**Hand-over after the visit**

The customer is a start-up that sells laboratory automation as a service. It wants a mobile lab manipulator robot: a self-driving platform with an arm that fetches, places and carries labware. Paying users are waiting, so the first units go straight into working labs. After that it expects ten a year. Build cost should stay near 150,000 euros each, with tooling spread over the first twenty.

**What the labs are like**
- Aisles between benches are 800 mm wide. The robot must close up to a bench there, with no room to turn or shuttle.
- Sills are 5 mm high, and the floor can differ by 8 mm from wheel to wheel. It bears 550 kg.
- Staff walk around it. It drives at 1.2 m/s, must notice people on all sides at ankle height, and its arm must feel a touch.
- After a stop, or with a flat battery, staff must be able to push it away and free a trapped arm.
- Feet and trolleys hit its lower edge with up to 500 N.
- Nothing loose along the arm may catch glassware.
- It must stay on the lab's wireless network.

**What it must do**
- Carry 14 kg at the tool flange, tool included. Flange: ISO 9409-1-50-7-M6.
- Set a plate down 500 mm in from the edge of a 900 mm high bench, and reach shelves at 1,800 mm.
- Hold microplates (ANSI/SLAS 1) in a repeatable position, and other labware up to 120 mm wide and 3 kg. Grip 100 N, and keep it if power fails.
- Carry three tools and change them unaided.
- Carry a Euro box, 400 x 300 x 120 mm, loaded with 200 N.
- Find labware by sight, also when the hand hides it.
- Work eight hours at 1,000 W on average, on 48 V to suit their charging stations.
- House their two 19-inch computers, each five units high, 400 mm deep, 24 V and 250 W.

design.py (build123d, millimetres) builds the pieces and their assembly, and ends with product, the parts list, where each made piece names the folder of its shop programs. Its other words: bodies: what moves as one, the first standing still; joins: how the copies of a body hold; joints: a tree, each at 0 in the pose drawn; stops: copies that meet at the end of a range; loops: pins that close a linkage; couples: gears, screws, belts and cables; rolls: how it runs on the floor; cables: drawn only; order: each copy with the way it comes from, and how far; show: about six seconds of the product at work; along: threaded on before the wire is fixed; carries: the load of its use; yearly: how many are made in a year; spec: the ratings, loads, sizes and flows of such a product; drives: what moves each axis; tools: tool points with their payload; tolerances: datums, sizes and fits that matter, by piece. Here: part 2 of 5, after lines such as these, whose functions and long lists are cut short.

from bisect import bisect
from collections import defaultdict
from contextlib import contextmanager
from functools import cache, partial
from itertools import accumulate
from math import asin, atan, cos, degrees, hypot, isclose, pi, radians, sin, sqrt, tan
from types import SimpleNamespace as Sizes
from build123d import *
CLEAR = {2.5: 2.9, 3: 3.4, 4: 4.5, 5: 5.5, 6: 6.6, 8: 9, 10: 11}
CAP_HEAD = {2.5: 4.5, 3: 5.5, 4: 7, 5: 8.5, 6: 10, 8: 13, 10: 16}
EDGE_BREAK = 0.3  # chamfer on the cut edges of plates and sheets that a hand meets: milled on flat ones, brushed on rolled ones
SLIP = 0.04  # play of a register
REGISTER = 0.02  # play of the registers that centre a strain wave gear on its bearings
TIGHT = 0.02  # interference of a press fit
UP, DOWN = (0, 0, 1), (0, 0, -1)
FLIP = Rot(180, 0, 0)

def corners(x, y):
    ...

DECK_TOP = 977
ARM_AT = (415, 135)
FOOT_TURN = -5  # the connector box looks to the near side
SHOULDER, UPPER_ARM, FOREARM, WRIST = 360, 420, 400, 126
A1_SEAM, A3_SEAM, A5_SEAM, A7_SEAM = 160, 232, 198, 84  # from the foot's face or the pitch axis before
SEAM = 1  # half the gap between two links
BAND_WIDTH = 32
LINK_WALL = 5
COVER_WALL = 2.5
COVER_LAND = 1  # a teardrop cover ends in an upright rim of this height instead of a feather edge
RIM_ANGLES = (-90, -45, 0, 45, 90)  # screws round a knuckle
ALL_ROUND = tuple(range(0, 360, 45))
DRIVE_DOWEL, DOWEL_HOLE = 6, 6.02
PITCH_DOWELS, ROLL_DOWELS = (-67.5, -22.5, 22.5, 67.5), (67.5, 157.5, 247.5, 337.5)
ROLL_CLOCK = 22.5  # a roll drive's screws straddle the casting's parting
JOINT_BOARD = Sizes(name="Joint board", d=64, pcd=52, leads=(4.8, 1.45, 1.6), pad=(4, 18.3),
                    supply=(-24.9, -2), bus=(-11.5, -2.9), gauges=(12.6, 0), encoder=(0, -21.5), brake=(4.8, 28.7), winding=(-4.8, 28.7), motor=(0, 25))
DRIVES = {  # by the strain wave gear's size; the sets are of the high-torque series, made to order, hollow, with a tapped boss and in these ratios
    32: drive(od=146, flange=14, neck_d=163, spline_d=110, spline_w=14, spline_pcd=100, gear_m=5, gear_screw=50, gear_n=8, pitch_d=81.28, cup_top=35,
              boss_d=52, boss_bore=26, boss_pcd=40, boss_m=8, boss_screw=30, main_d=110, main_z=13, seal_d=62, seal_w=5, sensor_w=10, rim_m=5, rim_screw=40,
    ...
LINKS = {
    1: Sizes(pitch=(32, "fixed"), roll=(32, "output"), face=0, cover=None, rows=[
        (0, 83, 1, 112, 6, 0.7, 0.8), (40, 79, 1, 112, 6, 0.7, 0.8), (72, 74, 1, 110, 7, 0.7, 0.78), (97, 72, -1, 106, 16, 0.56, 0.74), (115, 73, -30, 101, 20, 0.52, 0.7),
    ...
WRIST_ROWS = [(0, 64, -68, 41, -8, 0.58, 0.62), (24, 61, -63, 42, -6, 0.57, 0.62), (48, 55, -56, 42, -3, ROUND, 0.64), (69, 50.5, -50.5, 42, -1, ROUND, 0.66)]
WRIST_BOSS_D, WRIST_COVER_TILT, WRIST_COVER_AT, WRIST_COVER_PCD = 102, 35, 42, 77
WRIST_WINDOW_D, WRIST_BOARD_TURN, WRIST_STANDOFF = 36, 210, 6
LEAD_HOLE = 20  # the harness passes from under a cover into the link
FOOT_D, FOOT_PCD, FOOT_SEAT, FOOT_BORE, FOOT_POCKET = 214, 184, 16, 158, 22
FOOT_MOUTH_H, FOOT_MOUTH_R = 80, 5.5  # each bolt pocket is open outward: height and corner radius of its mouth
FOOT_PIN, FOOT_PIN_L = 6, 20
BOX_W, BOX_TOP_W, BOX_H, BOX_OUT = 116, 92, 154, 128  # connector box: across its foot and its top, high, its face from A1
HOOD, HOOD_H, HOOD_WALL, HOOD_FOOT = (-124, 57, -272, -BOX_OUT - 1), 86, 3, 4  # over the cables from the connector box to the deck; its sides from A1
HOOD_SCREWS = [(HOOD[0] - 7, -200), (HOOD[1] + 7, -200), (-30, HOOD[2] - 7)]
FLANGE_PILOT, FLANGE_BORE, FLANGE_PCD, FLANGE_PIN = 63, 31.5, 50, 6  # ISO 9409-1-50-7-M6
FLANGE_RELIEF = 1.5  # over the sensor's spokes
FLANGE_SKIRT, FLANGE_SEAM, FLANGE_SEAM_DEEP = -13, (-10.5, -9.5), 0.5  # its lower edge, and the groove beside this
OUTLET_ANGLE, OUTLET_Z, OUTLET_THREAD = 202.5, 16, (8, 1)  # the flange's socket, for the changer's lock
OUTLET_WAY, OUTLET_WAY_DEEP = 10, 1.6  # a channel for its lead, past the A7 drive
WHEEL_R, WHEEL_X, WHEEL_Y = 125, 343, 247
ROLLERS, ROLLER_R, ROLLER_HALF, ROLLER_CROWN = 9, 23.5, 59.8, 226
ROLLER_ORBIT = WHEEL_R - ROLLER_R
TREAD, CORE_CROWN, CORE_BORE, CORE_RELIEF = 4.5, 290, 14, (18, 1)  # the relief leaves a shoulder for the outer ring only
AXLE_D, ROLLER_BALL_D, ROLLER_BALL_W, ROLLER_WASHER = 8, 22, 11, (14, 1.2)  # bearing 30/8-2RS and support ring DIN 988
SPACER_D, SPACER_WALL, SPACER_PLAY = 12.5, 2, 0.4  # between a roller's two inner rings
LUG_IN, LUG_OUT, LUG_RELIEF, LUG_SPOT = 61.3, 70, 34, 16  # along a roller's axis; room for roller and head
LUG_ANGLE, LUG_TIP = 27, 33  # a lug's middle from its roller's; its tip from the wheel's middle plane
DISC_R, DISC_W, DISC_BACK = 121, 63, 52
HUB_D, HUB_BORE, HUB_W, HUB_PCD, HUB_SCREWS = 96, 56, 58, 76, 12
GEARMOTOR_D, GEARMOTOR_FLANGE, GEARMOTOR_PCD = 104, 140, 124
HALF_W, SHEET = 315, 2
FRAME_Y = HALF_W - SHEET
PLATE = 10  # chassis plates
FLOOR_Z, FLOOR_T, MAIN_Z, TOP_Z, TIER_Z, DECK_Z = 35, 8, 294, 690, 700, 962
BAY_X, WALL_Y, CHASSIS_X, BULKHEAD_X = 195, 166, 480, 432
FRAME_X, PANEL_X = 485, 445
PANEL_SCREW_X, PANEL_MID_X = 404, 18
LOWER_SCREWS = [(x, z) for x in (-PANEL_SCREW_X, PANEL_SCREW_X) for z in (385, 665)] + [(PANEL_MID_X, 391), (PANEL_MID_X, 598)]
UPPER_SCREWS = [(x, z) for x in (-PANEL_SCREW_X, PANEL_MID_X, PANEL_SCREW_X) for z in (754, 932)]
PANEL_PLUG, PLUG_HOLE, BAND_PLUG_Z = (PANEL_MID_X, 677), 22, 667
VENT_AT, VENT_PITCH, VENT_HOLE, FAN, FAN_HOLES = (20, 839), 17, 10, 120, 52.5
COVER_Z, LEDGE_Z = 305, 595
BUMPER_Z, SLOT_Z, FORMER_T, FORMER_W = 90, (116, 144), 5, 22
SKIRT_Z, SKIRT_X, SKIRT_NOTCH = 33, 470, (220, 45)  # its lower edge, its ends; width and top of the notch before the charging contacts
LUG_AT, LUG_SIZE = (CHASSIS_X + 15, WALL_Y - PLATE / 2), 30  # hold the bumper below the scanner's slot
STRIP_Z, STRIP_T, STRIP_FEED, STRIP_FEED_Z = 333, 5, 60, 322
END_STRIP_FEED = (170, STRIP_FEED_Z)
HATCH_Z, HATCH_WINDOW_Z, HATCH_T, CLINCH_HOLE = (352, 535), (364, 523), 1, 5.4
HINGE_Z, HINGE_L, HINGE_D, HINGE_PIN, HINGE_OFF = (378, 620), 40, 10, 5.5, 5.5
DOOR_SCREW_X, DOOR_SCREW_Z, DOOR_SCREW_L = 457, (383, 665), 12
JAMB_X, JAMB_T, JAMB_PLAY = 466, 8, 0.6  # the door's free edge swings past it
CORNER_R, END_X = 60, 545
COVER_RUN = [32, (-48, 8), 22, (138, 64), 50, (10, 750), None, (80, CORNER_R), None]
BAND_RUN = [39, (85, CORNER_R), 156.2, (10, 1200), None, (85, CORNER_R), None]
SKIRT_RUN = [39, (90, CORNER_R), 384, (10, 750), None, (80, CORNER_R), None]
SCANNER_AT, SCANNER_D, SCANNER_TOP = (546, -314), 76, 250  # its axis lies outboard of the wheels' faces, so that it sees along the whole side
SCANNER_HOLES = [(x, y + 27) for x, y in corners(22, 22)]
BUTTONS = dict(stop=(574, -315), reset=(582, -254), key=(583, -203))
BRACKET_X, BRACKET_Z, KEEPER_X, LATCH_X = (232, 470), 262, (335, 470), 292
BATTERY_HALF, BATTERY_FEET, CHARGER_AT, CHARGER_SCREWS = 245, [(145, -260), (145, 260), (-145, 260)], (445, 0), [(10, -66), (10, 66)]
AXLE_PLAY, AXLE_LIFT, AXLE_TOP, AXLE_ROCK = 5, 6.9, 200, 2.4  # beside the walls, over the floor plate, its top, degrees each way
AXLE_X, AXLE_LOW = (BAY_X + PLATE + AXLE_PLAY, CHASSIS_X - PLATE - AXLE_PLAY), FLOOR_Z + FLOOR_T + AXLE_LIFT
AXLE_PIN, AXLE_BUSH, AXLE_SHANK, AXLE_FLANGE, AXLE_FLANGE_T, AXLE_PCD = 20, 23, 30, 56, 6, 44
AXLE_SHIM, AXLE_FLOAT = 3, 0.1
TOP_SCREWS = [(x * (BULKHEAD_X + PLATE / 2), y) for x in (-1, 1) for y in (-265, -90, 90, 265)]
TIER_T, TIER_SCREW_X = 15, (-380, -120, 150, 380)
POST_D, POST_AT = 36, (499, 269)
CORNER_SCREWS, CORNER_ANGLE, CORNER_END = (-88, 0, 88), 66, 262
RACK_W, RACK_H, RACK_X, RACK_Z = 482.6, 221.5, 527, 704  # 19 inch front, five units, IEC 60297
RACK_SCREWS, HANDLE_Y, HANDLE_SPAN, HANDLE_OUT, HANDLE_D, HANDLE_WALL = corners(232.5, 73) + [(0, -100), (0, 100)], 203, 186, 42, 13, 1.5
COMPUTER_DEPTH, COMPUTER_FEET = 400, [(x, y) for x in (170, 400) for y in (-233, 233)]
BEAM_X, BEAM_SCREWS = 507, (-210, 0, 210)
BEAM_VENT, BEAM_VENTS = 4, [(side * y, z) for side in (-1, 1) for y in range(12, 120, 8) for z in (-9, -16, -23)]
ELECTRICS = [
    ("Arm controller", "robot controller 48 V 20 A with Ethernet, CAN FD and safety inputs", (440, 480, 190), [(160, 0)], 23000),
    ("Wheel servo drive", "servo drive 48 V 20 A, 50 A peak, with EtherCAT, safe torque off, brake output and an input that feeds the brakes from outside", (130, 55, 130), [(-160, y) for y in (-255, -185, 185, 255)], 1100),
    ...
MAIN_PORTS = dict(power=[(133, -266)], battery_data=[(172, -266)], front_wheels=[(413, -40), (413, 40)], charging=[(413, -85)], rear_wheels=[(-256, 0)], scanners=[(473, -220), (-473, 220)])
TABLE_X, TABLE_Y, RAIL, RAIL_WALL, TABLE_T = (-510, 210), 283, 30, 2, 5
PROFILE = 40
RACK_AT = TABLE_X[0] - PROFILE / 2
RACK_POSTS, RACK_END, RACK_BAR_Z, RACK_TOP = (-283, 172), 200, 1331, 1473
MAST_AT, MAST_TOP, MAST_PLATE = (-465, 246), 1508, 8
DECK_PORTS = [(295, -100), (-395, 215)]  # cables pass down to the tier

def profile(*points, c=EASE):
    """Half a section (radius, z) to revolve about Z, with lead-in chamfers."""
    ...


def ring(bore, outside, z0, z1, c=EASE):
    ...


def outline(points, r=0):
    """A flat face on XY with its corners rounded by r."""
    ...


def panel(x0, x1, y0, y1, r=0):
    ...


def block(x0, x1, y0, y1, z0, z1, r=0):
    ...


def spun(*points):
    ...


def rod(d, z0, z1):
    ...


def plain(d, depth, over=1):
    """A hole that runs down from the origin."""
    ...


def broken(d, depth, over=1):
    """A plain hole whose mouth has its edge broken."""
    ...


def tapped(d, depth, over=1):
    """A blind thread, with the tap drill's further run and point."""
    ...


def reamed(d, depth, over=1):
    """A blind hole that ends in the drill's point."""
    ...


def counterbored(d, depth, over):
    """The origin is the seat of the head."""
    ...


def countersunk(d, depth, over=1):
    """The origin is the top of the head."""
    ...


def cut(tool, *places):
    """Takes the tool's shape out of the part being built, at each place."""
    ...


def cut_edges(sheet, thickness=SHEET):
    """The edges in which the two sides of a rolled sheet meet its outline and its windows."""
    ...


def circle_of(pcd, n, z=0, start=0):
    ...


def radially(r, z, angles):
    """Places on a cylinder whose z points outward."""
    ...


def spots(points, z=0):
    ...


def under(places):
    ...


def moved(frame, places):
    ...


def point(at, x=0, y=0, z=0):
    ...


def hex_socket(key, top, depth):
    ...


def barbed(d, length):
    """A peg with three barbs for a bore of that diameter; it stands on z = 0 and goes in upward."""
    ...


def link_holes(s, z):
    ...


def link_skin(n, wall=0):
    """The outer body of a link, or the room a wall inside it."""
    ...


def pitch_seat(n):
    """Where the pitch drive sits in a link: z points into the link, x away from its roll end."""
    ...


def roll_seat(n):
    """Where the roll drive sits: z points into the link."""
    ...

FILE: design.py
def cover_seat(n):
    """The plane on which a link's cover lies: z points outward, y along the link."""
    if n == 6:
        return Rot(180 - WRIST_COVER_TILT, 0, 0) * Pos(0, 0, WRIST_COVER_AT)
    return Pos(0, LINKS[n].cover.y, 0) * Rot(-LINKS[n].cover.slope, 0, 0) * Plane((0, 0, 0), (-1, 0, 0), (0, 1, 0)).location


def cover_screws(n):
    return moved(cover_seat(n), circle_of(WRIST_COVER_PCD, 3, 0, 90) if n == 6 else spots(LINKS[n].cover.screws))


def cover_threads(n):
    """Place and depth of each thread in a cover's face, and whether it ends in the solid knuckle."""
    places = cover_screws(n) + (moved(cover_seat(6), circle_of(JOINT_BOARD.pcd, 3, 0, WRIST_BOARD_TURN)) if n == 6 else [])
    return [(at, 7, True) if n != 6 and k < 2 else (at, LINK_WALL + 1, False) for k, at in enumerate(places)]


def seat_of(size, side):
    """A drive's seat: its diameter and depth, the opening behind it, and the thickness of the shoulder between."""
    s = DRIVES[size]
    if side == "fixed":
        return Sizes(d=s.od, depth=-s.back, opening=s.od - 12, shoulder=LINK_WALL)
    return Sizes(d=s.od, depth=s.top, opening=s.link_pcd - s.link_m - 8, shoulder=s.link_screw - s.sensor_w + 0.5)


def link_seats(n):
    pitch, roll = ((17, "fixed"), (17, "fixed")) if n == 6 else (LINKS[n].pitch, LINKS[n].roll)
    seats = [seat_of(*pitch), seat_of(*roll)]
    if roll[1] == "output":
        seats[1].opening, seats[1].shoulder = seats[1].d - 26, 4
    return (pitch_seat(n), pitch, seats[0]), (roll_seat(n), roll, seats[1])


def seat_bore(seat):
    r = seat.d / 2
    return spun((0, SEAM - 1.5), (r + 2, SEAM - 1.5), (r, SEAM + 0.5), (r, seat.depth), (seat.opening / 2, seat.depth), (seat.opening / 2, seat.depth + seat.shoulder + 1), (0, seat.depth + seat.shoulder + 1))


def head_pocket(size, seat):
    """Diameter and floor of the pocket for the screws that hold a link to a pitch drive's output."""
    s = DRIVES[size]
    return s.link_pcd + CAP_HEAD[s.link_m] + 2, seat.depth + seat.shoulder


def round_seat(n, which, angles):
    """Places on a link's skin round its pitch (0) or roll (1) seat."""
    at, (size, side), _ = link_seats(n)[which]
    s = DRIVES[size]
    if which:
        return moved(at * Rot(0, 0, ROLL_CLOCK * (n != 6)), radially(s.neck_d / 2 - 0.3, -s.fixed_z if side == "fixed" else s.output_z, angles))
    return moved(at, radially((WRIST_BOSS_D / 2 if n == 6 else LINKS[n].rows[0][1]) - 0.6, -s.fixed_z, angles)) if side == "fixed" else []


def radial_screws(n, which):
    return round_seat(n, which, ALL_ROUND if which else RIM_ANGLES)


def radial_dowels(n, which):
    return round_seat(n, which, ROLL_DOWELS if which else PITCH_DOWELS) if DRIVES[link_seats(n)[which][1][0]].dowel_l else []


def wrist_boss(wall=0):
    r = WRIST_BOSS_D / 2 - wall
    return pitch_seat(6) * spun((0, SEAM), (r, SEAM), (r, 14), (r + 5, 34), (r - 14, 50), (0, 50))


def wrist_neck(wall=0):
    r, start = DRIVES[17].neck_d / 2 - wall, WRIST_ROWS[-2][0]
    return spun((0, start), (r - 10, start), (r, start + 18), (r, A7_SEAM), (0, A7_SEAM))


@cache
def link_body(n):
    """A link's outer shape with its cover still on."""
    return link_skin(n).fuse(wrist_boss(), wrist_neck()) if n == 6 else link_skin(n)


@cache
def link_room(n):
    """The hollow that the sand core leaves between the seats."""
    with BuildPart() as room:
        add(link_skin(n, LINK_WALL))
        if n == 6:
            cut(rod(200, WRIST_ROWS[-1][0] - 8, 100))
            add([wrist_boss(LINK_WALL + 2), wrist_neck(LINK_WALL + 3)])
        for k, (at, (_, side), seat) in enumerate(link_seats(n)):
            knuckle_is_solid = k == 0 and side == "output"
            cut(rod(seat.d + (2 * LINK_WALL + 3 if k == 0 else 30), -20, 150 if knuckle_is_solid else seat.depth + seat.shoulder), at)
        if n == 6 or LINKS[n].cover:
            cut(block(-150, 150, -150, 250, -LINK_WALL - 1, 100), cover_seat(n))
        if n == 6:
            add(roll_seat(6) * rod(DRIVES[17].can_d + 11, 15, 56))  # the A7 motor passes the A6 seat
    return room.part


def make_link(n):
    with BuildPart() as link:
        add(link_body(n))
        add(link_room(n), mode=Mode.SUBTRACT)
        for k, (at, (size, side), seat) in enumerate(link_seats(n)):
            s = DRIVES[size]
            cut(seat_bore(seat), at)
            if k:
                cut(rod(200, -5, SEAM), at)
                if n not in (1, 6):
                    cut(spun((s.neck_d / 2, 0), (100, 0), (100, BAND_WIDTH / 2 + 0.5), (s.neck_d / 2, BAND_WIDTH / 2 + 0.5)), at)  # the band lies here
            elif side == "output":
                d, floor = head_pocket(size, seat)
                cut(rod(d, floor, 150), at)
                cut(plain(CLEAR[s.link_m], seat.shoulder + 0.5), *moved(at, link_holes(s, floor)))
            if places := radial_screws(n, k):
                cut(countersunk(s.radial_m, 11, 2), *places)
            if places := radial_dowels(n, k):
                cut(plain(DOWEL_HOLE, 11, 2), *places)
        if n == 6 or LINKS[n].cover:
            cut(block(-150, 150, -150, 250, 0, 100), cover_seat(n))
            for at, depth, blind in cover_threads(n):
                cut(tapped(3, depth) if blind else plain(3, depth), at)
        if n == 6:
            cut(plain(WRIST_WINDOW_D, LINK_WALL + 2), cover_seat(6))
        elif LINKS[n].cover:
            cut(plain(LEAD_HOLE, LINK_WALL + 2), cover_seat(n) * Pos(0, LINKS[n].cover.lead))
    return link.part


COVER_FLOOR = 2  # under the heads of the cover screws
COVER_WEB, COVER_SILL = 8, 5  # widths: in a steep flank a web ties the boss to the wall, and the counterbore ends in a level sill


def make_link_cover(n):
    seat_plane, land = Plane(cover_seat(n)), 0 if n == 6 else COVER_LAND  # the wrist's cap meets its seat steeply
    above = cover_seat(n) * block(-150, 150, -150, 250, land, 100)
    in_flanks = LINKS[n].cover.screws[:2] if n != 6 and LINKS[n].cover.sill else []
    with BuildPart() as hollow:
        add(link_skin(n, COVER_WALL))
        add(cover_seat(n) * block(-150, 150, -150, 250, -1, 100), mode=Mode.INTERSECT)
        cut(rod(10, -20, 60), *cover_screws(n))  # bosses
        for x, y in in_flanks:
            cut(block(x, 2 * x, y - COVER_WEB / 2, y + COVER_WEB / 2, -20, 60), cover_seat(n))
    with BuildPart() as cover:
        add(link_skin(n))
        add(above, mode=Mode.INTERSECT)
        if land:
            extrude(cover.faces().filter_by(GeomType.PLANE).sort_by(SortBy.AREA)[-1], land, dir=-seat_plane.z_dir)
        add(hollow.part, mode=Mode.SUBTRACT)
        cut(counterbored(3, 5, 40), *[at * Pos(0, 0, COVER_FLOOR) for at in cover_screws(n)])
        for x, y in in_flanks:
            cut(block(x, 2 * x, y - COVER_SILL / 2, y + COVER_SILL / 2, LINKS[n].cover.sill, 40), cover_seat(n))
        if n != 6:  # room for the heads of the link's screws
            at, (size, _), seat = link_seats(n)[0]
            cut(rod(CAP_HEAD[DRIVES[size].link_m] + 1.5, 0, DRIVES[size].link_m + 0.6), *moved(at, link_holes(DRIVES[size], head_pocket(size, seat)[1])))
    return cover.part


def make_band():
    """An elastic band over a roll seam: it grips the fixed link and stands clear of the turning one."""
    s, half = DRIVES[25], BAND_WIDTH / 2
    grip = 0.98 * s.neck_d / 2  # drawn unstretched
    with BuildPart() as band:
        revolve(profile((grip, -half), (s.band_d / 2, -half), (s.band_d / 2, half), (s.neck_d / 2 + 0.6, half), (s.neck_d / 2 + 0.6, -SEAM), (grip, -SEAM), c=0), Axis.Z)
    return band.part


FOOT_BOLTS = circle_of(FOOT_PCD, 4, FOOT_SEAT, 45)
FOOT_MOUTHS = [at * Plane.YZ.location for at in FOOT_BOLTS]  # z outward, y up
FOOT_PINS = circle_of(FOOT_PCD, 2)
FOOT_WAIST = A1_SEAM - 16
FOOT_PAD = 96  # flat for the connector box, from A1
BOX_FACE = Plane((0, -BOX_OUT, 0), (1, 0, 0), (0, -1, 0)).location  # z outward, y up
BOX_SCREWS = [(-20, 36), (20, 36)]
BOX_PORT = (0, 24, 24)  # the harness leaves the foot: across, up, diameter


def round_foot(angles):
    s = DRIVES[32]
    return moved(Rot(0, 0, ROLL_CLOCK), radially(s.neck_d / 2 - 0.3, A1_SEAM + s.fixed_z, angles))


def pocket_mouth():
    """The opening of a bolt pocket, seen from outside: x across, y up from the bolt's seat."""
    return panel(-FOOT_POCKET / 2, FOOT_POCKET / 2, 0, FOOT_MOUTH_H, FOOT_MOUTH_R)


def make_foot():
    s = DRIVES[32]
    with BuildPart() as foot:
        revolve(profile((FOOT_BORE / 2, 0), (FOOT_D / 2, 0), (FOOT_D / 2, 8), (s.neck_d / 2, FOOT_WAIST), (s.neck_d / 2, A1_SEAM - SEAM), (s.od / 2, A1_SEAM - SEAM),
                        (s.od / 2, A1_SEAM + s.back), (s.od / 2 - 6, A1_SEAM + s.back), (s.od / 2 - 6, A1_SEAM + s.back - 8), (FOOT_BORE / 2 - 2, A1_SEAM + s.back - 30)), Axis.Z)
        cut(spun((0, 200), (FOOT_POCKET / 2, 200), (FOOT_POCKET / 2, 0), (CLEAR[10] / 2, 0), (CLEAR[10] / 2, -20), (0, -20)), *FOOT_BOLTS)
        cut(Solid.extrude(pocket_mouth(), (0, 0, FOOT_POCKET)), *FOOT_MOUTHS)
        cut(plain(FOOT_PIN + 0.01, FOOT_PIN_L / 2 + 1), *under(FOOT_PINS))
        cut(block(-60, 60, -150, -FOOT_PAD, -1, 100))
        pad = BOX_FACE * Pos(0, 0, FOOT_PAD - BOX_OUT)
        cut(tapped(4, 10), *moved(pad, spots(BOX_SCREWS)))
        cut(plain(BOX_PORT[2], 30), pad * Pos(*BOX_PORT[:2]))
        cut(countersunk(s.radial_m, 11, 2), *round_foot(ALL_ROUND))
        cut(plain(DOWEL_HOLE, 11, 2), *round_foot(ROLL_DOWELS))
    return foot.part


BOX_SOCKETS = [(-35, 20), (0, 20), (35, 20)]


def make_connector_box():
    s, pad = DRIVES[32], BOX_FACE * Pos(0, 0, FOOT_PAD - BOX_OUT)
    cone = spun((0, 0), (FOOT_D / 2 + 0.5, 0), (FOOT_D / 2 + 0.5, 8), (s.neck_d / 2 + 0.5, FOOT_WAIST), (s.neck_d / 2 + 0.5, 200), (0, 200)) - block(-60, 60, -150, -FOOT_PAD, -1, 100)

    def front(wall, low, r=0):
        return outline([(wall - BOX_W / 2, low), (BOX_W / 2 - wall, low), (BOX_TOP_W / 2 - wall, BOX_H - wall), (wall - BOX_TOP_W / 2, BOX_H - wall)], r)

    with BuildPart() as box:
        extrude(BOX_FACE * front(0, 0.5), BOX_OUT - 50, dir=(0, 1, 0))
        fillet([e for e in box.edges() if e.center().Y < -51 and e.center().Z > 1], 9)
        extrude(BOX_FACE * Pos(0, 0, -3) * front(3, -10, 6), BOX_OUT - 43, dir=(0, 1, 0), mode=Mode.SUBTRACT)
        with Locations(*moved(pad, spots(BOX_SCREWS))):
            add(rod(13, 0, BOX_OUT - FOOT_PAD - 1))
        cut(cone)
        cut(counterbored(4, 6, 40), *moved(pad, spots(BOX_SCREWS, 4)))
        cut(plain(16.2, 4), *moved(BOX_FACE, spots(BOX_SOCKETS)))
    return box.part


def make_cable_hood():
    """Shuts in the cables between connector box and deck; it is open below and toward the box."""
    x0, x1, y0, y1 = HOOD
    with BuildPart() as hood:
        add(block(x0, x1, y0, y1, 0, HOOD_H, 3))
        chamfer(hood.edges().group_by(Axis.Z)[-1], 2)
        with Locations(*spots(HOOD_SCREWS)):
            add(rod(18, 0, HOOD_FOOT))
        cut(block(x0 + HOOD_WALL, x1 - HOOD_WALL, y0 + HOOD_WALL, y1 - HOOD_WALL, -1, HOOD_H - HOOD_WALL))
        cut(block(-BOX_W / 2, x1 - HOOD_WALL, y1 - HOOD_WALL - 1, y1 + 1, -1, HOOD_H - HOOD_WALL))
        cut(plain(CLEAR[4], HOOD_FOOT), *spots(HOOD_SCREWS, HOOD_FOOT))
    return hood.part


FLANGE_THREADS = circle_of(FLANGE_PCD, 8, WRIST - A7_SEAM)


def flange_screws():
    s = DRIVES[17]
    return radially(s.band_d / 2 - 0.3, s.output_z, ALL_ROUND)


OUTLET = radially(DRIVES[17].band_d / 2, OUTLET_Z, [OUTLET_ANGLE])[0]
OUTLET_WAY_R = (FLANGE_PCD / 2 + 2, DRIVES[17].od / 2 + OUTLET_WAY_DEEP - OUTLET_WAY / 2)  # the channel's ends


def flange_section():
    s, face = DRIVES[17], WRIST - A7_SEAM
    outer, skirt, relief, rim = s.band_d / 2, s.neck_d / 2 + 0.8, s.top + FLANGE_RELIEF, FLANGE_PCD / 2 + 5
    return profile((skirt, FLANGE_SKIRT), (outer, FLANGE_SKIRT), (outer, 22), (outer - 6, face - 6), (FLANGE_PILOT / 2, face - 6), (FLANGE_PILOT / 2, face), (FLANGE_BORE / 2, face), (FLANGE_BORE / 2, relief),
                   (rim, relief), (rim, s.top), (s.od / 2, s.top), (s.od / 2, SEAM), (skirt, SEAM))


def make_media_flange():
    """Link 7: a sleeve over the A7 drive, ending in the tool flange of ISO 9409-1-50-7-M6."""
    s, face = DRIVES[17], WRIST - A7_SEAM
    with BuildPart() as flange:
        revolve(flange_section(), Axis.Z)
        revolve(ring(s.band_d - 2 * FLANGE_SEAM_DEEP, s.band_d + 2, *FLANGE_SEAM, 0), Axis.Z, mode=Mode.SUBTRACT)
        with BuildSketch(Plane.XY.offset(s.top + FLANGE_RELIEF)):
            with PolarLocations(sum(OUTLET_WAY_R) / 2, 1, OUTLET_ANGLE):
                SlotCenterToCenter(OUTLET_WAY_R[1] - OUTLET_WAY_R[0], OUTLET_WAY)
        extrude(amount=-face, mode=Mode.SUBTRACT)
        cut(plain(FLANGE_PIN + 0.01, face - s.top), FLANGE_THREADS[0])
        cut(plain(6, face - s.top), *FLANGE_THREADS[1:])
        cut(countersunk(s.radial_m, 11, 2), *flange_screws())
        cut(plain(OUTLET_THREAD[0], 10), OUTLET)
    return flange.part


def make_flange_plug():
    """An angled plug on its socket; its lead leaves toward -x."""
    r = OUTLET_THREAD[0] / 2
    with BuildPart() as plug:
        revolve(profile((0, -6), (r, -6), (r, 0), (5, 0), (5, 8), (4.5, 8), (4.5, 18), (0, 18)), Axis.Z)
        add(Pos(0, 0, 13) * Rot(0, -90, 0) * spun((0, 0), (4, 0), (4, 8), (2.5, 13), (0, 13)))
    return plug.part


# ================================================================ wheels
def roller_place(hand, k=0):
    """The middle of a roller in the wheel, whose axis is z; the place's z runs along the roller."""
    return Rot(0, 0, 360 * k / ROLLERS) * Pos(ROLLER_ORBIT, 0, 0) * Rot(-45 * hand, 0, 0)


def crown(r, bore, arc=ROLLER_CROWN):
    """Half the section of a crowned roller of that greatest radius."""
    end = r - arc + sqrt(arc ** 2 - ROLLER_HALF ** 2)
    a, b, c, d = (end, 0, -ROLLER_HALF), (end, 0, ROLLER_HALF), (bore / 2, 0, ROLLER_HALF), (bore / 2, 0, -ROLLER_HALF)
    return Face(Wire([Edge.make_three_point_arc(a, (r, 0, 0), b), Edge.make_line(b, c), Edge.make_line(c, d), Edge.make_line(d, a)]))


def make_roller_core():
    with BuildPart() as core:
        revolve(crown(ROLLER_R - TREAD, CORE_BORE, CORE_CROWN), Axis.Z)
        for d, depth in ((ROLLER_BALL_D - TIGHT, ROLLER_BALL_W), (CORE_RELIEF[0], ROLLER_BALL_W + CORE_RELIEF[1])):
            cut(plain(d, depth), Pos(0, 0, ROLLER_HALF), FLIP * Pos(0, 0, ROLLER_HALF))
    return core.part


def make_roller_spacer():
    half = ROLLER_HALF - ROLLER_BALL_W - SPACER_PLAY / 2
    with BuildPart() as spacer:
        revolve(ring(SPACER_D - 2 * SPACER_WALL, SPACER_D, -half, half, 0), Axis.Z)
    return spacer.part


def make_roller_tread():
    with BuildPart() as tread:
        revolve(crown(ROLLER_R, CORE_BORE), Axis.Z)
        revolve(crown(ROLLER_R - TREAD, CORE_BORE - 1, CORE_CROWN), Axis.Z, mode=Mode.SUBTRACT)
    return tread.part


def make_roller_axle():
    with BuildPart() as axle:
        revolve(profile((0, 5.5), (6.5, 5.5), (6.5, 0), (AXLE_D / 2 - 0.01, 0), (AXLE_D / 2 - 0.01, -2 * LUG_OUT), (3, -2 * LUG_OUT), (3, -2 * LUG_OUT - 8), (0, -2 * LUG_OUT - 8), c=0), Axis.Z)
        cut(hex_socket(4, 5.5, 3))
    return axle.part


def make_axle_nut():
    with BuildPart() as nut:
        add(hex_socket(10, 5.2, 5.2))
        add(rod(9.4, 5, 7))
        cut(rod(6, 0, 7))
    return nut.part


DISC_INSIDE = [(HUB_D / 2, 10), (70, 24), (84, 40), (96, DISC_BACK)]
DISC_OUTSIDE = [(113, DISC_W), (110, 58), (93, 57), (80, 45), (66, 29), (HUB_D / 2, 18)]


@cache
def disc_body(hand):
    """A dished web with a hub, a rim, a rib to each roller and a lug behind it."""
    with BuildPart() as disc:
        revolve(profile((HUB_BORE / 2, 0), (HUB_D / 2 - 1, 0), *DISC_INSIDE, (DISC_R, DISC_BACK), (DISC_R - 1, DISC_W), *DISC_OUTSIDE, (HUB_D / 2 - 2, HUB_W), (HUB_BORE / 2, HUB_W), c=0), Axis.Z)
        envelope = spun((40, 14), (HUB_D / 2, 14), (68, 27), (82, 43), (95, 55), (118, 55), (118, DISC_W - 0.5), (100, DISC_W - 0.5), (40, HUB_W - 1))
        rib = Solid.extrude(outline([(42, -4), (92, -4), (117, -12), (117, 12), (92, 4), (42, 4)]), (0, 0, DISC_W)) & envelope
        lug = Rot(0, 0, -8) * Solid.revolve(profile((102, LUG_TIP), (DISC_R - 2, LUG_TIP), (DISC_R - 0.5, DISC_BACK + 2), (98, DISC_BACK + 2), c=0), 16, Axis.Z)
        with Locations(*circle_of(0, ROLLERS, 0, hand * LUG_ANGLE)):
            add(rib)
            add(lug)
    return disc.part


def roller_rooms(hand):
    """The reliefs for the rollers' ends and the notches for the axles' heads; both draw from the die."""
    r, half = LUG_RELIEF / 2, LUG_SPOT / 2
    relief = block(-r, r, -hand * r, hand * (r + 24), LUG_IN - 35, LUG_IN, r - 1)
    notch = Solid.extrude(Plane.YZ.offset(-half) * outline([(hand * half, LUG_OUT), (hand * half, LUG_OUT + 30), (-hand * (half + 30), LUG_OUT + 30), (-hand * half, LUG_OUT)]), (30, 0, 0))
    return [[roller_place(hand, k) * room for k in range(ROLLERS)] for room in (relief, notch)]


def make_wheel_disc(hand):
    with BuildPart() as disc:
        add(disc_body(hand))
        for rooms in roller_rooms(hand):
            add(rooms, mode=Mode.SUBTRACT)
        cut(rod(AXLE_D + 0.02, LUG_IN - 1, LUG_OUT + 1), *[roller_place(hand, k) for k in range(ROLLERS)])
        cut(plain(CLEAR[6], HUB_W), *circle_of(HUB_PCD, HUB_SCREWS, HUB_W))
    return disc.part


def make_hub_sleeve():
    outer = (HUB_BORE - SLIP) / 2
    with BuildPart() as sleeve:
        revolve(profile((0, HUB_W + 2), (outer, HUB_W + 2), (outer, HUB_W - 6), (outer, 4 - HUB_W), (outer - 5, 4 - HUB_W), (outer - 5, HUB_W - 6), (0, HUB_W - 6), c=1), Axis.Z)
    return sleeve.part


MOTOR_REACH = WHEEL_Y - HUB_W - WALL_Y  # from the wheel wall to the hub


def make_gearmotor_case():
    with BuildPart() as case:
        revolve(profile((0, -160), (46, -160), (46, -62), (GEARMOTOR_D / 2, -62), (GEARMOTOR_D / 2, 0), (GEARMOTOR_FLANGE / 2, 0), (GEARMOTOR_FLANGE / 2, 8), (46.05, 8), (46.05, -20), (0, -20), c=1), Axis.Z)
        cut(plain(CLEAR[8], 8), *circle_of(GEARMOTOR_PCD, 6, 8))
    return case.part


def make_gearmotor_output():
    with BuildPart() as output:
        revolve(profile((0, -19.9), (46, -19.9), (46, MOTOR_REACH), (HUB_BORE / 2 - 0.02, MOTOR_REACH), (HUB_BORE / 2 - 0.02, MOTOR_REACH + 4), (0, MOTOR_REACH + 4)), Axis.Z)
        cut(plain(6, 17), *circle_of(HUB_PCD, HUB_SCREWS, MOTOR_REACH))
    return output.part


# ================================================================ runs of sheet round the ends
def walk(run):
    """The stretches of a run: each one's starting place (x along it, y inward) and its length, or its angle and radius."""
    def step(at, leg):
        if not isinstance(leg, tuple):
            return at * Pos(leg, 0)
        r = leg[1] if leg[0] > 0 else -leg[1]
        return at * Pos(0, r) * Rot(0, 0, leg[0]) * Pos(0, -r)

    at, out = Pos(PANEL_X + 1, -HALF_W), []
    for k, leg in enumerate(run):
        if leg is None:
            leg = at.position.X - PANEL_X - 1 if k == len(run) - 1 else (HALF_W - step(at, run[k + 1]).position.Y) / Plane(at).x_dir.Y
        out.append((at, leg))
        at = step(at, leg)
    return out


def along(stretch, share, inward=0):
    at, leg = stretch
    if not isinstance(leg, tuple):
        return at * Pos(leg * share, inward)
    r = leg[1] if leg[0] > 0 else -leg[1]
    return at * Pos(0, r) * Rot(0, 0, leg[0] * share) * Pos(0, inward - r)


def run_edges(run, inward):
    points = [[along(stretch, share, inward).position for share in (0, 0.5, 1)] for stretch in run]
    return [Edge.make_three_point_arc(*p) if isinstance(leg, tuple) else Edge.make_line(p[0], p[2]) for p, (_, leg) in zip(points, run)]


def run_face(run, outer, inner):
    ends = [Edge.make_line(along(stretch, share, outer).position, along(stretch, share, inner).position) for stretch, share in ((run[0], 0), (run[-1], 1))]
    return Face(Wire(run_edges(run, outer) + run_edges(run, inner) + ends))


def run_wall(run, outer, inner, z0, z1):
    return Solid.extrude(Pos(0, 0, z0) * run_face(run, outer, inner), (0, 0, z1 - z0))


def both_ends(run, inward):
    """The plan of the platform inside the covers of both ends."""
    half = run_edges(run, inward) + [Edge.make_line((PANEL_X + 1, HALF_W - inward), (-PANEL_X - 1, HALF_W - inward))]
    return Face(Wire(half + [edge.rotate(Axis.Z, 180) for edge in half]))


def on_run(stretch, s, z, out=0):
    """A place on a straight stretch's outer face, whose z points outward."""
    return stretch[0] * Pos(s, -out, z) * Rot(90, 0, 0)


COVER, END_BAND, SKIRT_PLAN = walk(COVER_RUN), walk(BAND_RUN), walk(SKIRT_RUN)
BUMPER = [*COVER[2:8], (COVER[8][0], 3)]
SKIRT = [(Pos(SKIRT_X, -HALF_W), SKIRT_PLAN[1][0].position.X - SKIRT_X), *SKIRT_PLAN[1:6], (SKIRT_PLAN[6][0], 3)]
SKIRT_GAP = [(Pos(END_X, -SKIRT_NOTCH[0] / 2) * Rot(0, 0, 90), SKIRT_NOTCH[0])]
HATCH = [(COVER[2][0] * Pos(3, 0), COVER[2][1] - 3), COVER[3], (COVER[4][0], 42)]
SCAN_SLOT = [(COVER[2][0] * Pos(-1, 0), COVER[2][1] + 1), *COVER[3:6], (COVER[6][0], COVER[6][1] - 50)]
HATCH_WINDOW = [(along(COVER[3], 0.05), (0.9 * COVER[3][1][0], COVER[3][1][1]))]
HATCH_SCREWS = [on_run(stretch, s, z, HATCH_T) for stretch, s in ((COVER[2], 13), (COVER[4], 30)) for z in (HATCH_Z[0] + 16, HATCH_Z[1] - 16)]
BUMPER_HOLE = on_run(COVER[6], 25, 233)
BAND_PLUGS = [along(END_BAND[k], share) * Pos(0, 0, BAND_PLUG_Z) * Rot(90, 0, 0) for k, share in ((1, 0.68), (3, 0.5))]
FORMER_SCREWS = [along(COVER[k], share, 12).position for k, share in ((3, 0.1), (5, 0.1), (6, 0.4), (7, 0.5))]
GRILLE = [(10 + 14 * i, 376 + 16 * j + 8 * (i % 2)) for i in range(19) for j in range(11) if 16 * j + 8 * (i % 2) < 136 + 3 * i]
VENT = [(VENT_AT[0] + i * VENT_PITCH * sqrt(3) / 2, VENT_AT[1] + (j + i / 2) * VENT_PITCH) for i in range(-3, 4) for j in range(-3, 4) if abs(i + j) <= 3]


def door_screw(run, z):
    return on_run(run[-1], run[-1][0].position.X - DOOR_SCREW_X, z)


def make_end_cover():
    with BuildPart() as cover:
        add(run_wall(COVER, 0, SHEET, COVER_Z, LEDGE_Z))
        cut(run_wall(HATCH_WINDOW, -1, SHEET + 1, *HATCH_WINDOW_Z))
        chamfer(cut_edges(cover), EDGE_BREAK)
        cut(broken(8, 3), *[on_run(COVER[6], s, z) for s, z in GRILLE + [END_STRIP_FEED]])
        cut(plain(CLINCH_HOLE, 4), *HATCH_SCREWS)
        cut(plain(CLEAR[6], 3), door_screw(COVER, DOOR_SCREW_Z[0]))
    return cover.part


def make_corner_hatch():
    with BuildPart() as hatch:
        add(run_wall(HATCH, -HATCH_T, 0, *HATCH_Z))
        chamfer(cut_edges(hatch, HATCH_T), EDGE_BREAK)
        cut(plain(CLEAR[4], 2), *HATCH_SCREWS)
    return hatch.part


def make_end_band():
    with BuildPart() as band:
        add(run_wall(END_BAND, 0, SHEET, LEDGE_Z, TIER_Z))
        chamfer(cut_edges(band), EDGE_BREAK)
        cut(plain(CLEAR[6], 3), door_screw(END_BAND, DOOR_SCREW_Z[1]))
        cut(plain(PLUG_HOLE, 5), *BAND_PLUGS)
    return band.part


def make_button_ledge():
    with BuildPart() as ledge:
        extrude(both_ends(COVER, SHEET) & panel(FRAME_X + 8, 700, -400, 400), 3, dir=UP)
        cut(plain(22.3, 3), *spots(BUTTONS.values(), 3))  # IEC 60947-5-1
    return ledge.part


def make_bumper():
    with BuildPart() as bumper:
        add(run_wall(BUMPER, 0, SHEET, BUMPER_Z, MAIN_Z + PLATE))
        cut(run_wall(SCAN_SLOT, -1, SHEET + 1, *SLOT_Z))
        chamfer(cut_edges(bumper), EDGE_BREAK)
        cut(broken(8, 3), BUMPER_HOLE)
    return bumper.part


def make_bumper_skirt():
    with BuildPart() as skirt:
        add(run_wall(SKIRT, 0, SHEET, SKIRT_Z, BUMPER_Z))
        cut(run_wall(SKIRT_GAP, -1, SHEET + 1, SKIRT_Z, SKIRT_NOTCH[1]))
        chamfer(cut_edges(skirt), EDGE_BREAK)
    return skirt.part


def make_bumper_former():
    with BuildPart() as former:
        extrude(run_face(BUMPER[1:-1], SHEET, FORMER_W), FORMER_T, dir=UP)
        cut(plain(5, FORMER_T), *[Pos(p.X, p.Y, FORMER_T) for p in FORMER_SCREWS])
    return former.part


LUG_PLACES = [(LUG_AT[0], side * LUG_AT[1]) for side in (-1, 1)]


def make_bumper_rib():
    """Stiffens the strip below the scanner's slot and closes the bulge over the skirt; two tongues reach back to the chassis."""
    with BuildPart() as rib:
        extrude((both_ends(COVER, SHEET) - both_ends(SKIRT_PLAN, FORMER_W)) & panel(FRAME_X + 5, 700, -400, 400), FORMER_T, dir=UP)
        for x, y in LUG_PLACES:
            extrude(both_ends(COVER, FORMER_W / 2) & panel(x - 12, 700, y - 12, y + 12), FORMER_T, dir=UP)
        cut(plain(CLEAR[8], FORMER_T), *spots(LUG_PLACES, FORMER_T))
    return rib.part


def make_bumper_lug():
    return flat(panel(-LUG_SIZE / 2, LUG_SIZE / 2, -LUG_SIZE / 2, LUG_SIZE / 2, 2), PLATE, holes=[(8, [(0, 0)])])


def make_end_light_strip():
    with BuildPart() as strip:
        add(run_wall(COVER, -STRIP_T, 0, COVER_Z, STRIP_Z))
        add(on_run(COVER[6], *END_STRIP_FEED) * rod(7.4, -SHEET - 2, 1))  # moulded outlet of its lead
    return strip.part


def make_side_light_strip():
    with BuildPart() as strip:
        extrude(panel(-PANEL_X, PANEL_X, COVER_Z + 4, STRIP_Z), STRIP_T)
        add(Pos(STRIP_FEED, STRIP_FEED_Z) * rod(7.4, -SHEET - PLATE - 2, 1))  # moulded outlet of its lead
    return strip.part


def make_hinge_half(pin):
    with BuildPart() as half:
        add(rod(HINGE_D, 0, HINGE_L / 2))
        if pin:
            add(block(-2, 2, 0, HINGE_OFF, 0, HINGE_L / 2))  # lip, welded to the frame
            add(rod(HINGE_PIN, HINGE_L / 2, HINGE_L / 2 + 14))
        else:
            add(block(1, HINGE_OFF, 1, HINGE_OFF - 0.6, 0, HINGE_L / 2))  # lip, welded to the door's edge
            cut(rod(HINGE_PIN + 0.2, 0, 15))
    return half.part


# ================================================================ chassis, tier and panels: flat pieces lie on XY, as they are cut
def flat(face, thickness, windows=(), holes=()):
    """A plate with windows and through holes, given as (diameter, points)."""
    with BuildPart() as plate:
        extrude(face, thickness, dir=UP)
        for window in windows:
            extrude(window, thickness, dir=UP, mode=Mode.SUBTRACT)
        for d, points in holes:
            cut(plain(d, thickness), *spots(points, thickness))
    return plate.part


def both_ways(points):
    return [(k * x, k * y) for k in (1, -1) for x, y in points]


def on_edge(y, z, xs, way):
    """Places along an edge of a plate, whose z points out of it."""
    return [Pos(x, y, z) * Rot(-90 * way, 0, 0) for x in xs]

def make_floor_plate():
    x, y, (tab_x, tab_y) = BAY_X + PLATE, BATTERY_HALF + 5, BATTERY_FEET[1]
    quarter = [(CHASSIS_X, WALL_Y), (x, WALL_Y), (x, y), (tab_x + 20, y), (tab_x + 20, tab_y + 15), (tab_x - 20, tab_y + 15), (tab_x - 20, y)]
    half = quarter + [(-u, v) for u, v in quarter[::-1]]
    windows = [panel(k * 260, k * 430, -100, 100, 20) for k in (-1, 1)] + [panel(u - 60, u + 60, v - 70, v + 70, 20) for u, v in corners(85, 100)]
    return flat(outline(half + [(-u, -v) for u, v in half], 5), FLOOR_T, windows, [(8, BATTERY_FEET), (5, [(CHARGER_AT[0] + u, v) for u, v in CHARGER_SCREWS])])


def motor_wall(x0, x1, z0, z1):
    bolts = [(WHEEL_X + p.position.X, WHEEL_R + p.position.Y) for p in circle_of(GEARMOTOR_PCD, 6)]
    return flat(panel(x0, x1, z0, z1), PLATE, holes=[(GEARMOTOR_D + 0.5, [(WHEEL_X, WHEEL_R)]), (8, bolts)])


def make_wheel_wall():
    return motor_wall(BAY_X + PLATE, CHASSIS_X, FLOOR_Z + FLOOR_T, MAIN_Z)


def make_arch_wall():  # over the rear axle
    return flat(panel(BAY_X + PLATE, CHASSIS_X - PLATE, AXLE_TOP + 2 * AXLE_LIFT, MAIN_Z), PLATE)


WALL_HOLDS = [(-110, 272), (110, 272), (0, 65)]  # a wall is screwed down by these holes while its edges are broken


def wall_windows(z0, z1):
    return [panel(k * 40, k * 125, z0, z1, 20) for k in (-1, 1)]


def make_cross_wall():
    half = [(WALL_Y, FLOOR_Z + FLOOR_T), (WALL_Y, 150), (215, 197), (298, 197), (298, MAIN_Z)]
    return flat(outline(half + [(-y, z) for y, z in half[::-1]]), PLATE, wall_windows(85, 250), [(AXLE_BUSH, [(0, WHEEL_R)]), (CLEAR[5], WALL_HOLDS)])


def make_end_wall():
    return flat(panel(-WALL_Y, WALL_Y, FLOOR_Z + FLOOR_T, MAIN_Z), PLATE, wall_windows(95, 250), [(AXLE_BUSH, [(0, WHEEL_R)])])


def make_axle_cheek():
    return motor_wall(*AXLE_X, AXLE_LOW, AXLE_TOP)


def axle_screws(z):
    return circle_of(AXLE_PCD, 3, z, 90)


def make_axle_beam():
    screws = [(at.position.X, WHEEL_R + at.position.Y) for at in axle_screws(0)]
    return flat(panel(PLATE - WALL_Y, WALL_Y - PLATE, AXLE_LOW, AXLE_TOP), PLATE, wall_windows(85, 165), [(AXLE_SHANK, [(0, WHEEL_R)]), (6, screws)])


def make_axle_pin():
    journal, shank, wall = AXLE_PIN / 2 - 0.01, (AXLE_SHANK - REGISTER) / 2, -AXLE_SHIM - PLATE - AXLE_PLAY
    shoulder, tip = wall + (AXLE_BUSH - AXLE_PIN) / 2 + AXLE_FLOAT, wall - PLATE
    with BuildPart() as pin:
        revolve(profile((0, tip), (journal, tip), (journal, shoulder), (shank, shoulder), (shank, 0), (AXLE_FLANGE / 2, 0), (AXLE_FLANGE / 2, AXLE_FLANGE_T), (0, AXLE_FLANGE_T), c=0.8), Axis.Z)
        cut(plain(CLEAR[6], AXLE_FLANGE_T), *axle_screws(AXLE_FLANGE_T))
    return pin.part


def make_axle_shim():
    with BuildPart() as shim:
        revolve(ring(AXLE_SHANK + 1, AXLE_FLANGE, 0, AXLE_SHIM, 0), Axis.Z)
        cut(plain(CLEAR[6], AXLE_SHIM), *axle_screws(AXLE_SHIM))
    return shim.part


def unit_screws(size):
    """Where the ears of a bought electrical unit take their screws."""
    return corners(size[0] / 2 + 6, size[1] / 2 - 30) if size[1] > 200 else [(k * (size[0] / 2 + 6), 0) for k in (-1, 1)]


MAIN_WINDOWS = [panel(-20, 340, -170, 170, 25), *[panel(k * 486, k * 530, -140, 140, 15) for k in (1, -1)]]
PORT_D = 30


def make_main_plate():
    units = [(x + u, y + v) for _, _, size, places, _ in ELECTRICS for x, y in places for u, v in unit_screws(size)]
    through = both_ways([(p.X, p.Y) for p in FORMER_SCREWS] + [(SCANNER_AT[0] + x, SCANNER_AT[1] + y) for x, y in SCANNER_HOLES])
    return flat(both_ends(COVER, SHEET), PLATE, MAIN_WINDOWS, [(5, units), (CLEAR[5], through), (PORT_D, sum(MAIN_PORTS.values(), []))])


def make_side_frame():
    z0 = MAIN_Z + PLATE
    windows = [panel(x0, x1, z0 + 35, TOP_Z - 35, 25) for x0, x1 in ((-380, PANEL_MID_X - 25), (PANEL_MID_X + 25, 380))]
    notch = panel(PANEL_PLUG[0] - 13, PANEL_PLUG[0] + 13, PANEL_PLUG[1] - 13, TOP_Z + 10, 6)
    return flat(panel(-PANEL_X, FRAME_X, z0, TOP_Z), PLATE, windows + [notch], [(6, LOWER_SCREWS), (12, [(STRIP_FEED, STRIP_FEED_Z)])])


def make_door_jamb():
    return flat(panel(-JAMB_X, -PANEL_X, DOOR_SCREW_Z[0] - 20, DOOR_SCREW_Z[1] + 20), JAMB_T, holes=[(6, [(-DOOR_SCREW_X, z) for z in DOOR_SCREW_Z])])


def make_bulkhead():
    y, z0 = FRAME_Y - PLATE, MAIN_Z + PLATE
    with BuildPart() as wall:
        add(flat(panel(-y, y, z0, TOP_Z), PLATE, [panel(-y + 45, y - 45, z0 + 30, TOP_Z - 45, 30)]))
        cut(tapped(6, 13), *on_edge(TOP_Z, PLATE / 2, [v for u, v in TOP_SCREWS if u > 0], 1))
    return wall.part


TIER_SCREWS = both_ways([(x, TIER_T / 2 - FRAME_Y) for x in TIER_SCREW_X])


def make_top_plate():
    windows = [panel(x0, x1, -195, 195, 25) for x0, x1 in ((-390, -100), (-60, 60), (100, 390))]
    windows += [panel(k * PANEL_X, k * END_X, k * (FRAME_Y - 4), k * HALF_W) for k in (1, -1)]  # the doors' free edges swing past
    with BuildPart() as plate:
        add(flat(both_ends(END_BAND, SHEET + 0.2), PLATE, windows, [(5, both_ways(COMPUTER_FEET))]))
        chamfer(plate.faces().sort_by(Axis.Z)[-1].outer_wire().edges(), EDGE_BREAK)
        cut(countersunk(6, PLATE), *spots(TOP_SCREWS, PLATE))
        cut(countersunk(6, PLATE), *under(spots(TIER_SCREWS + corners(*POST_AT))))
    return plate.part


FAN_SCREWS = [(VENT_AT[0] + x, VENT_AT[1] + z) for x, z in corners(FAN_HOLES, FAN_HOLES)]


def make_tier_frame():
    windows = [panel(x0, x1, TIER_Z + 38, DECK_Z - 38, 25) for x0, x1 in ((-380, VENT_AT[0] - 75), (VENT_AT[0] + 75, 380))]
    with BuildPart() as frame:
        add(flat(panel(-PANEL_X, PANEL_X, TIER_Z, DECK_Z), TIER_T, windows, [(FAN - 4, [VENT_AT]), (6, UPPER_SCREWS), (4, FAN_SCREWS)]))
        cut(tapped(6, 13), *on_edge(TIER_Z, TIER_T / 2, TIER_SCREW_X, -1), *on_edge(DECK_Z, TIER_T / 2, TIER_SCREW_X, 1))
    return frame.part


def make_lower_panel():
    notches = [panel(PANEL_X - HINGE_D, PANEL_X + 1, z - 1, z + HINGE_L + 1) for z in HINGE_Z]
    return flat(panel(-PANEL_X, PANEL_X, COVER_Z, TIER_Z - 0.5), SHEET, notches, [(CLEAR[6], LOWER_SCREWS), (PLUG_HOLE, [PANEL_PLUG]), (8, [(STRIP_FEED, STRIP_FEED_Z)])])


def make_upper_panel():
    return flat(panel(-PANEL_X, PANEL_X, TIER_Z + 0.5, DECK_Z - 0.5), SHEET, holes=[(CLEAR[6], UPPER_SCREWS), (VENT_HOLE, VENT)])


def make_panel_plug(grip):
    shank = PLUG_HOLE / 2 - 0.2
    with BuildPart() as plug:
        revolve(profile((0, 1.5), (12.5, 1.2), (13.25, 0), (shank, 0), (shank, -grip), (shank + 0.7, -grip - 0.3), (shank - 0.4, -9), (shank - 1.1, -9), (shank - 1.1, 0), (0, 0), c=0), Axis.Z)
        cut(block(-15, 15, -1, 1, -9, -0.4), *circle_of(0, 3))  # six sprung fingers
    return plug.part


KEEPER_SCREWS = [(KEEPER_X[0] + (KEEPER_X[1] - KEEPER_X[0]) * k / 6, (BRACKET_Z + MAIN_Z) / 2) for k in (1, 3, 5)]


def make_bay_bracket():
    return flat(panel(*BRACKET_X, BRACKET_Z, MAIN_Z), 8, holes=[(5, KEEPER_SCREWS), (16.4, [(LATCH_X, KEEPER_SCREWS[0][1])])])


def make_keeper_plate():
    return flat(panel(*KEEPER_X, BRACKET_Z, MAIN_Z - 0.5, 2), 3, holes=[(CLEAR[5], KEEPER_SCREWS)])


def make_bay_latch():
    with BuildPart() as latch:
        add(block(-14, 14, -14, 14, 0, 10, 3))
        add(rod(16, -14, 0))
        cut(block(-9, 9, -9, 9, 6, 10, 2))
        add(block(-4, 4, -4, 4, 6, 9))
    return latch.part


def corner_screws(z=0):
    """The screws of a corner cover, about its post's middle."""
    return [at for dz in CORNER_SCREWS for at in radially(POST_D / 2 + z, dz, [CORNER_ANGLE])]


def make_corner_post():
    half = (DECK_Z - TIER_Z) / 2
    with BuildPart() as post:
        add(rod(POST_D, -half, half))
        cut(tapped(6, 13), Pos(0, 0, half), FLIP * Pos(0, 0, half))
        cut(tapped(5, 13), *corner_screws())
    return post.part


def make_corner_cover():
    half, x0 = (DECK_Z - TIER_Z) / 2 - 0.5, PANEL_X + 1
    at = Pos(-POST_AT[0], -POST_AT[1])
    with BuildPart() as cover:
        add(at * block(0, END_X, 0, HALF_W, -half, half, CORNER_R))
        cut(block(0, END_X - 3, 0, HALF_W - 3, -half, half, CORNER_R - 3), at)
        add(at * block(x0, 600, CORNER_END, 400, -half, half), mode=Mode.INTERSECT)
        add([place * rod(20, -4, 30) & at * block(0, END_X - 1, 0, HALF_W - 1, -half, half, CORNER_R - 1) for place in corner_screws()])  # bosses
        cut(rod(POST_D, -half, half))
        cut(spun((0, 30), (6.5, 30), (6.5, 0), (CLEAR[5] / 2, 0), (CLEAR[5] / 2, -12), (0, -12)), *corner_screws(6))
    return cover.part


HANDLE_SCREWS = corners(HANDLE_Y, HANDLE_SPAN / 2)


def make_rack_front():
    with BuildPart() as front:
        add(flat(panel(-RACK_W / 2, RACK_W / 2, -RACK_H / 2, RACK_H / 2, 2), 3, holes=[(CLEAR[5], RACK_SCREWS)]))
        cut(countersunk(4, 3), *under(spots(HANDLE_SCREWS)))
    return front.part


def make_rear_rack_front():
    return flat(panel(-RACK_W / 2, RACK_W / 2, -RACK_H / 2, RACK_H / 2, 2), 3, holes=[(CLEAR[5], RACK_SCREWS), (8, [(14 * i, 14 * j) for i in range(-6, 7) for j in range(-2, 3)])])


HANDLE_BEND = 20


def make_handle_end():
    with BuildPart() as end:
        add(rod(HANDLE_D + 2, 0, HANDLE_OUT - HANDLE_BEND))
        revolve(Face(Wire.make_circle(HANDLE_D / 2 + 1, Plane.XY.offset(HANDLE_OUT - HANDLE_BEND))), Axis((0, HANDLE_BEND, HANDLE_OUT - HANDLE_BEND), (-1, 0, 0)), 90)
        add(Pos(0, HANDLE_BEND, HANDLE_OUT) * Rot(-90, 0, 0) * barbed(HANDLE_D - 2 * HANDLE_WALL, 16))
        cut(plain(4, 12), FLIP)
    return end.part


def make_handle_tube():
    with BuildPart() as tube:
        revolve(ring(HANDLE_D - 2 * HANDLE_WALL, HANDLE_D, HANDLE_BEND - HANDLE_SPAN / 2, HANDLE_SPAN / 2 - HANDLE_BEND, 0), Axis.Z)
    return tube.part


def make_deck_beam():
    with BuildPart() as beam:
        add(block(-12.5, 12.5, -RACK_W / 2, RACK_W / 2, -30, 0))
        cut(tapped(6, 13), *spots((0, y) for y in BEAM_SCREWS))
        cut(broken(BEAM_VENT, 25), *moved(ACROSS, spots(BEAM_VENTS, 12.5)))
    return beam.part


def rail_screws(length):
    return [(k * (length / 2 - 45), 0) for k in (-1, 1)]


RAILS = {  # length, place
    "near": (TABLE_X[1] - TABLE_X[0], Pos(sum(TABLE_X) / 2, RAIL / 2 - TABLE_Y)),
    "far": (TABLE_X[1] - MAST_AT[0] - PROFILE - 2, Pos((TABLE_X[1] + MAST_AT[0] + PROFILE + 2) / 2, TABLE_Y - RAIL / 2)),
    "front": (2 * (TABLE_Y - RAIL), Pos(TABLE_X[1] - RAIL / 2, 0) * Rot(0, 0, 90)),
    "rear": (TABLE_Y - RAIL + RACK_END, Pos(TABLE_X[0] + RAIL / 2, (RACK_END + RAIL - TABLE_Y) / 2) * Rot(0, 0, 90)),
}
TABLE_SCREWS = [point(at, x, y)[:2] for length, at in RAILS.values() for x, y in rail_screws(length)]
MAST_SCREWS = corners(PROFILE / 2, PROFILE / 2)
RACK_SCREW_Y = (-215, 100)
FOOT_AT = Pos(*ARM_AT, DECK_TOP) * Rot(0, 0, FOOT_TURN)
OPEN_POSTS = [(x, y) for x, y in corners(*POST_AT) if x > 0 or y < 0]  # the mast stands over the fourth
DECK_SCREWS = TIER_SCREWS + OPEN_POSTS + both_ways([(BEAM_X, y) for y in BEAM_SCREWS])


def make_grommet(wall):
    r = PORT_D / 2
    with BuildPart() as grommet:
        revolve(profile((r - 1.5, 1.5), (r + 3, 1.5), (r + 3, 0), (r, 0), (r, -wall), (r + 0.6, -wall), (r - 0.5, -wall - 2.5), (r - 1.5, -wall - 2.5), c=0), Axis.Z)
    return grommet.part


def make_deck():
    t = DECK_TOP - DECK_Z
    holes = [(10, [point(FOOT_AT * at)[:2] for at in FOOT_BOLTS]), (4, [point(FOOT_AT, *p)[:2] for p in HOOD_SCREWS]), (5, TABLE_SCREWS), (8, [(RACK_AT, y) for y in RACK_SCREW_Y]), (PORT_D, DECK_PORTS),
             (CLEAR[8], [(MAST_AT[0] + x, MAST_AT[1] + y) for x, y in MAST_SCREWS if (x, y) != MAST_SCREWS[1]])]
    with BuildPart() as deck:
        add(flat(panel(-END_X, END_X, -HALF_W, HALF_W, CORNER_R), t, holes=holes))
        cut(countersunk(6, t), *spots(DECK_SCREWS, t))
        cut(reamed(FOOT_PIN + 0.01, FOOT_PIN_L / 2), *moved(Pos(0, 0, -DECK_Z) * FOOT_AT, FOOT_PINS))
    return deck.part


# ================================================================ bought units in the platform
def make_electric_unit(size):
    l, w, h = size
    with BuildPart() as unit:
        add(block(-l / 2, l / 2, -w / 2, w / 2, 0, h, 3))
        add(block(-l / 2 - 12, l / 2 + 12, -w / 2, w / 2, 0, 3))
        add(block(-l / 2 + 10, l / 2 - 10, -7, 7, h, h + 10))  # terminals
        cut(plain(CLEAR[5] + 0.8, 3), *spots(unit_screws(size), 3))
    return unit.part


def make_computer():
    with BuildPart() as case:
        add(block(RACK_X - COMPUTER_DEPTH, RACK_X - 9, -222, 222, 0, RACK_H + 3))
        add(block(RACK_X - 9, RACK_X, -RACK_W / 2, RACK_W / 2, RACK_Z - TIER_Z, RACK_H + 3))
        add(block(150, 420, -241, 241, 0, 3))
        cut(plain(CLEAR[5], 3), *spots(COMPUTER_FEET, 3))
        cut(plain(5, 9), *moved(RACK_FACE, spots(RACK_SCREWS)))
    return case.part


RACK_FACE = Plane((RACK_X, 0, RACK_Z - TIER_Z + RACK_H / 2), (0, 1, 0), (1, 0, 0)).location
BATTERY_SEATS = spots(BATTERY_FEET, FLOOR_Z + FLOOR_T + 6)
PLUG_PLACES = [Plane((-77, -272, z), (0, 0, 1), (1, 0, 0)).location for z in (215, 88)]  # for charging, for the load
DATA_PLUG = Plane((-77, -286, 152), (0, 0, 1), (1, 0, 0)).location


def make_battery():
    """It slides in from the near bay on two skids, and three feet are screwed down from the bays."""
    z0, x = FLOOR_Z + FLOOR_T, BAY_X - 2
    with BuildPart() as battery:
        add(block(-x, x, -BATTERY_HALF, BATTERY_HALF, z0 + 2, MAIN_Z - 6))
        add(block(-x, -77, -300, -BATTERY_HALF, z0 + 2, MAIN_Z - 6))
        add(block(-188, -88, -306, -300, 115, 197))  # charge display
        cut(block(-164, -112, -306, -303, 138, 180))
        for k in (-1, 1):
            add(block(k * 145, k * 185, -BATTERY_HALF, BATTERY_HALF, z0, z0 + 2))
            cut(block(k * 185, k * x, -300, BATTERY_HALF, z0, z0 + 10))  # clears the cross wall's weld
        with Locations(*BATTERY_SEATS):
            add(block(-15, 15, -17, 17, -6, 0, 1))
        cut(plain(CLEAR[8], 6), *BATTERY_SEATS)
        cut(block(-30, 30, -9, 9, -12, 0), *PLUG_PLACES)
        cut(plain(12, 8), DATA_PLUG)
    return battery.part


def make_data_plug():
    with BuildPart() as plug:
        revolve(profile((0, -8), (6, -8), (6, 0), (9, 0), (9, 22), (7, 24), (7, 44), (4.5, 52), (0, 52), c=0), Axis.Z)
    return plug.part


def make_charging_contacts():
    """Hangs under the floor plate; its two shoes meet the plate of a charging station."""
    with BuildPart() as contacts:
        add(block(-37, 25, -56, 56, -14, 0, 4))
        add(block(-5, 25, -76, 76, -4, 0, 4))
        for k in (-1, 1):
            add(block(-27, 15, k * 15, k * 48, -19, -14, 4))
        add(block(-35, -19, -24, 24, 0, 12))  # terminals
        cut(plain(CLEAR[5], 4), *spots(CHARGER_SCREWS))
    return contacts.part


def make_battery_plug():
    with BuildPart() as plug:
        add(block(-30, 30, -9, 9, -12, 0))
        add(block(-38, 38, -14, 14, 0, 78, 5))
        with BuildSketch(Plane.XZ.offset(-2)):
            with Locations((0, 96)):
                RectangleRounded(92, 104, 18)
                RectangleRounded(70, 82, 9, mode=Mode.SUBTRACT)
        extrude(amount=-12)  # bow handle
        with Locations(*[Pos(x, 14, z) * Rot(-90, 0, 0) for x in (-29, 29) for z in (20, 50)]):
            add(rod(10, -1, 2.5))  # screw heads
    return plug.part


def make_scanner():
    r, low = SCANNER_D / 2, SLOT_Z[1] + 5
    with BuildPart() as scanner:
        revolve(profile((0, SLOT_Z[0] - 4), (r - 1, SLOT_Z[0] - 4), (r - 1, SLOT_Z[0]), (r - 5, low), (r, low), (r, SCANNER_TOP), (0, SCANNER_TOP), c=0), Axis.Z)  # the cone is its optics
        add(block(-r + 4, r - 4, -10, 66, low, SCANNER_TOP, 8))
        cut(plain(5, 10), *spots(SCANNER_HOLES, SCANNER_TOP))
    return scanner.part
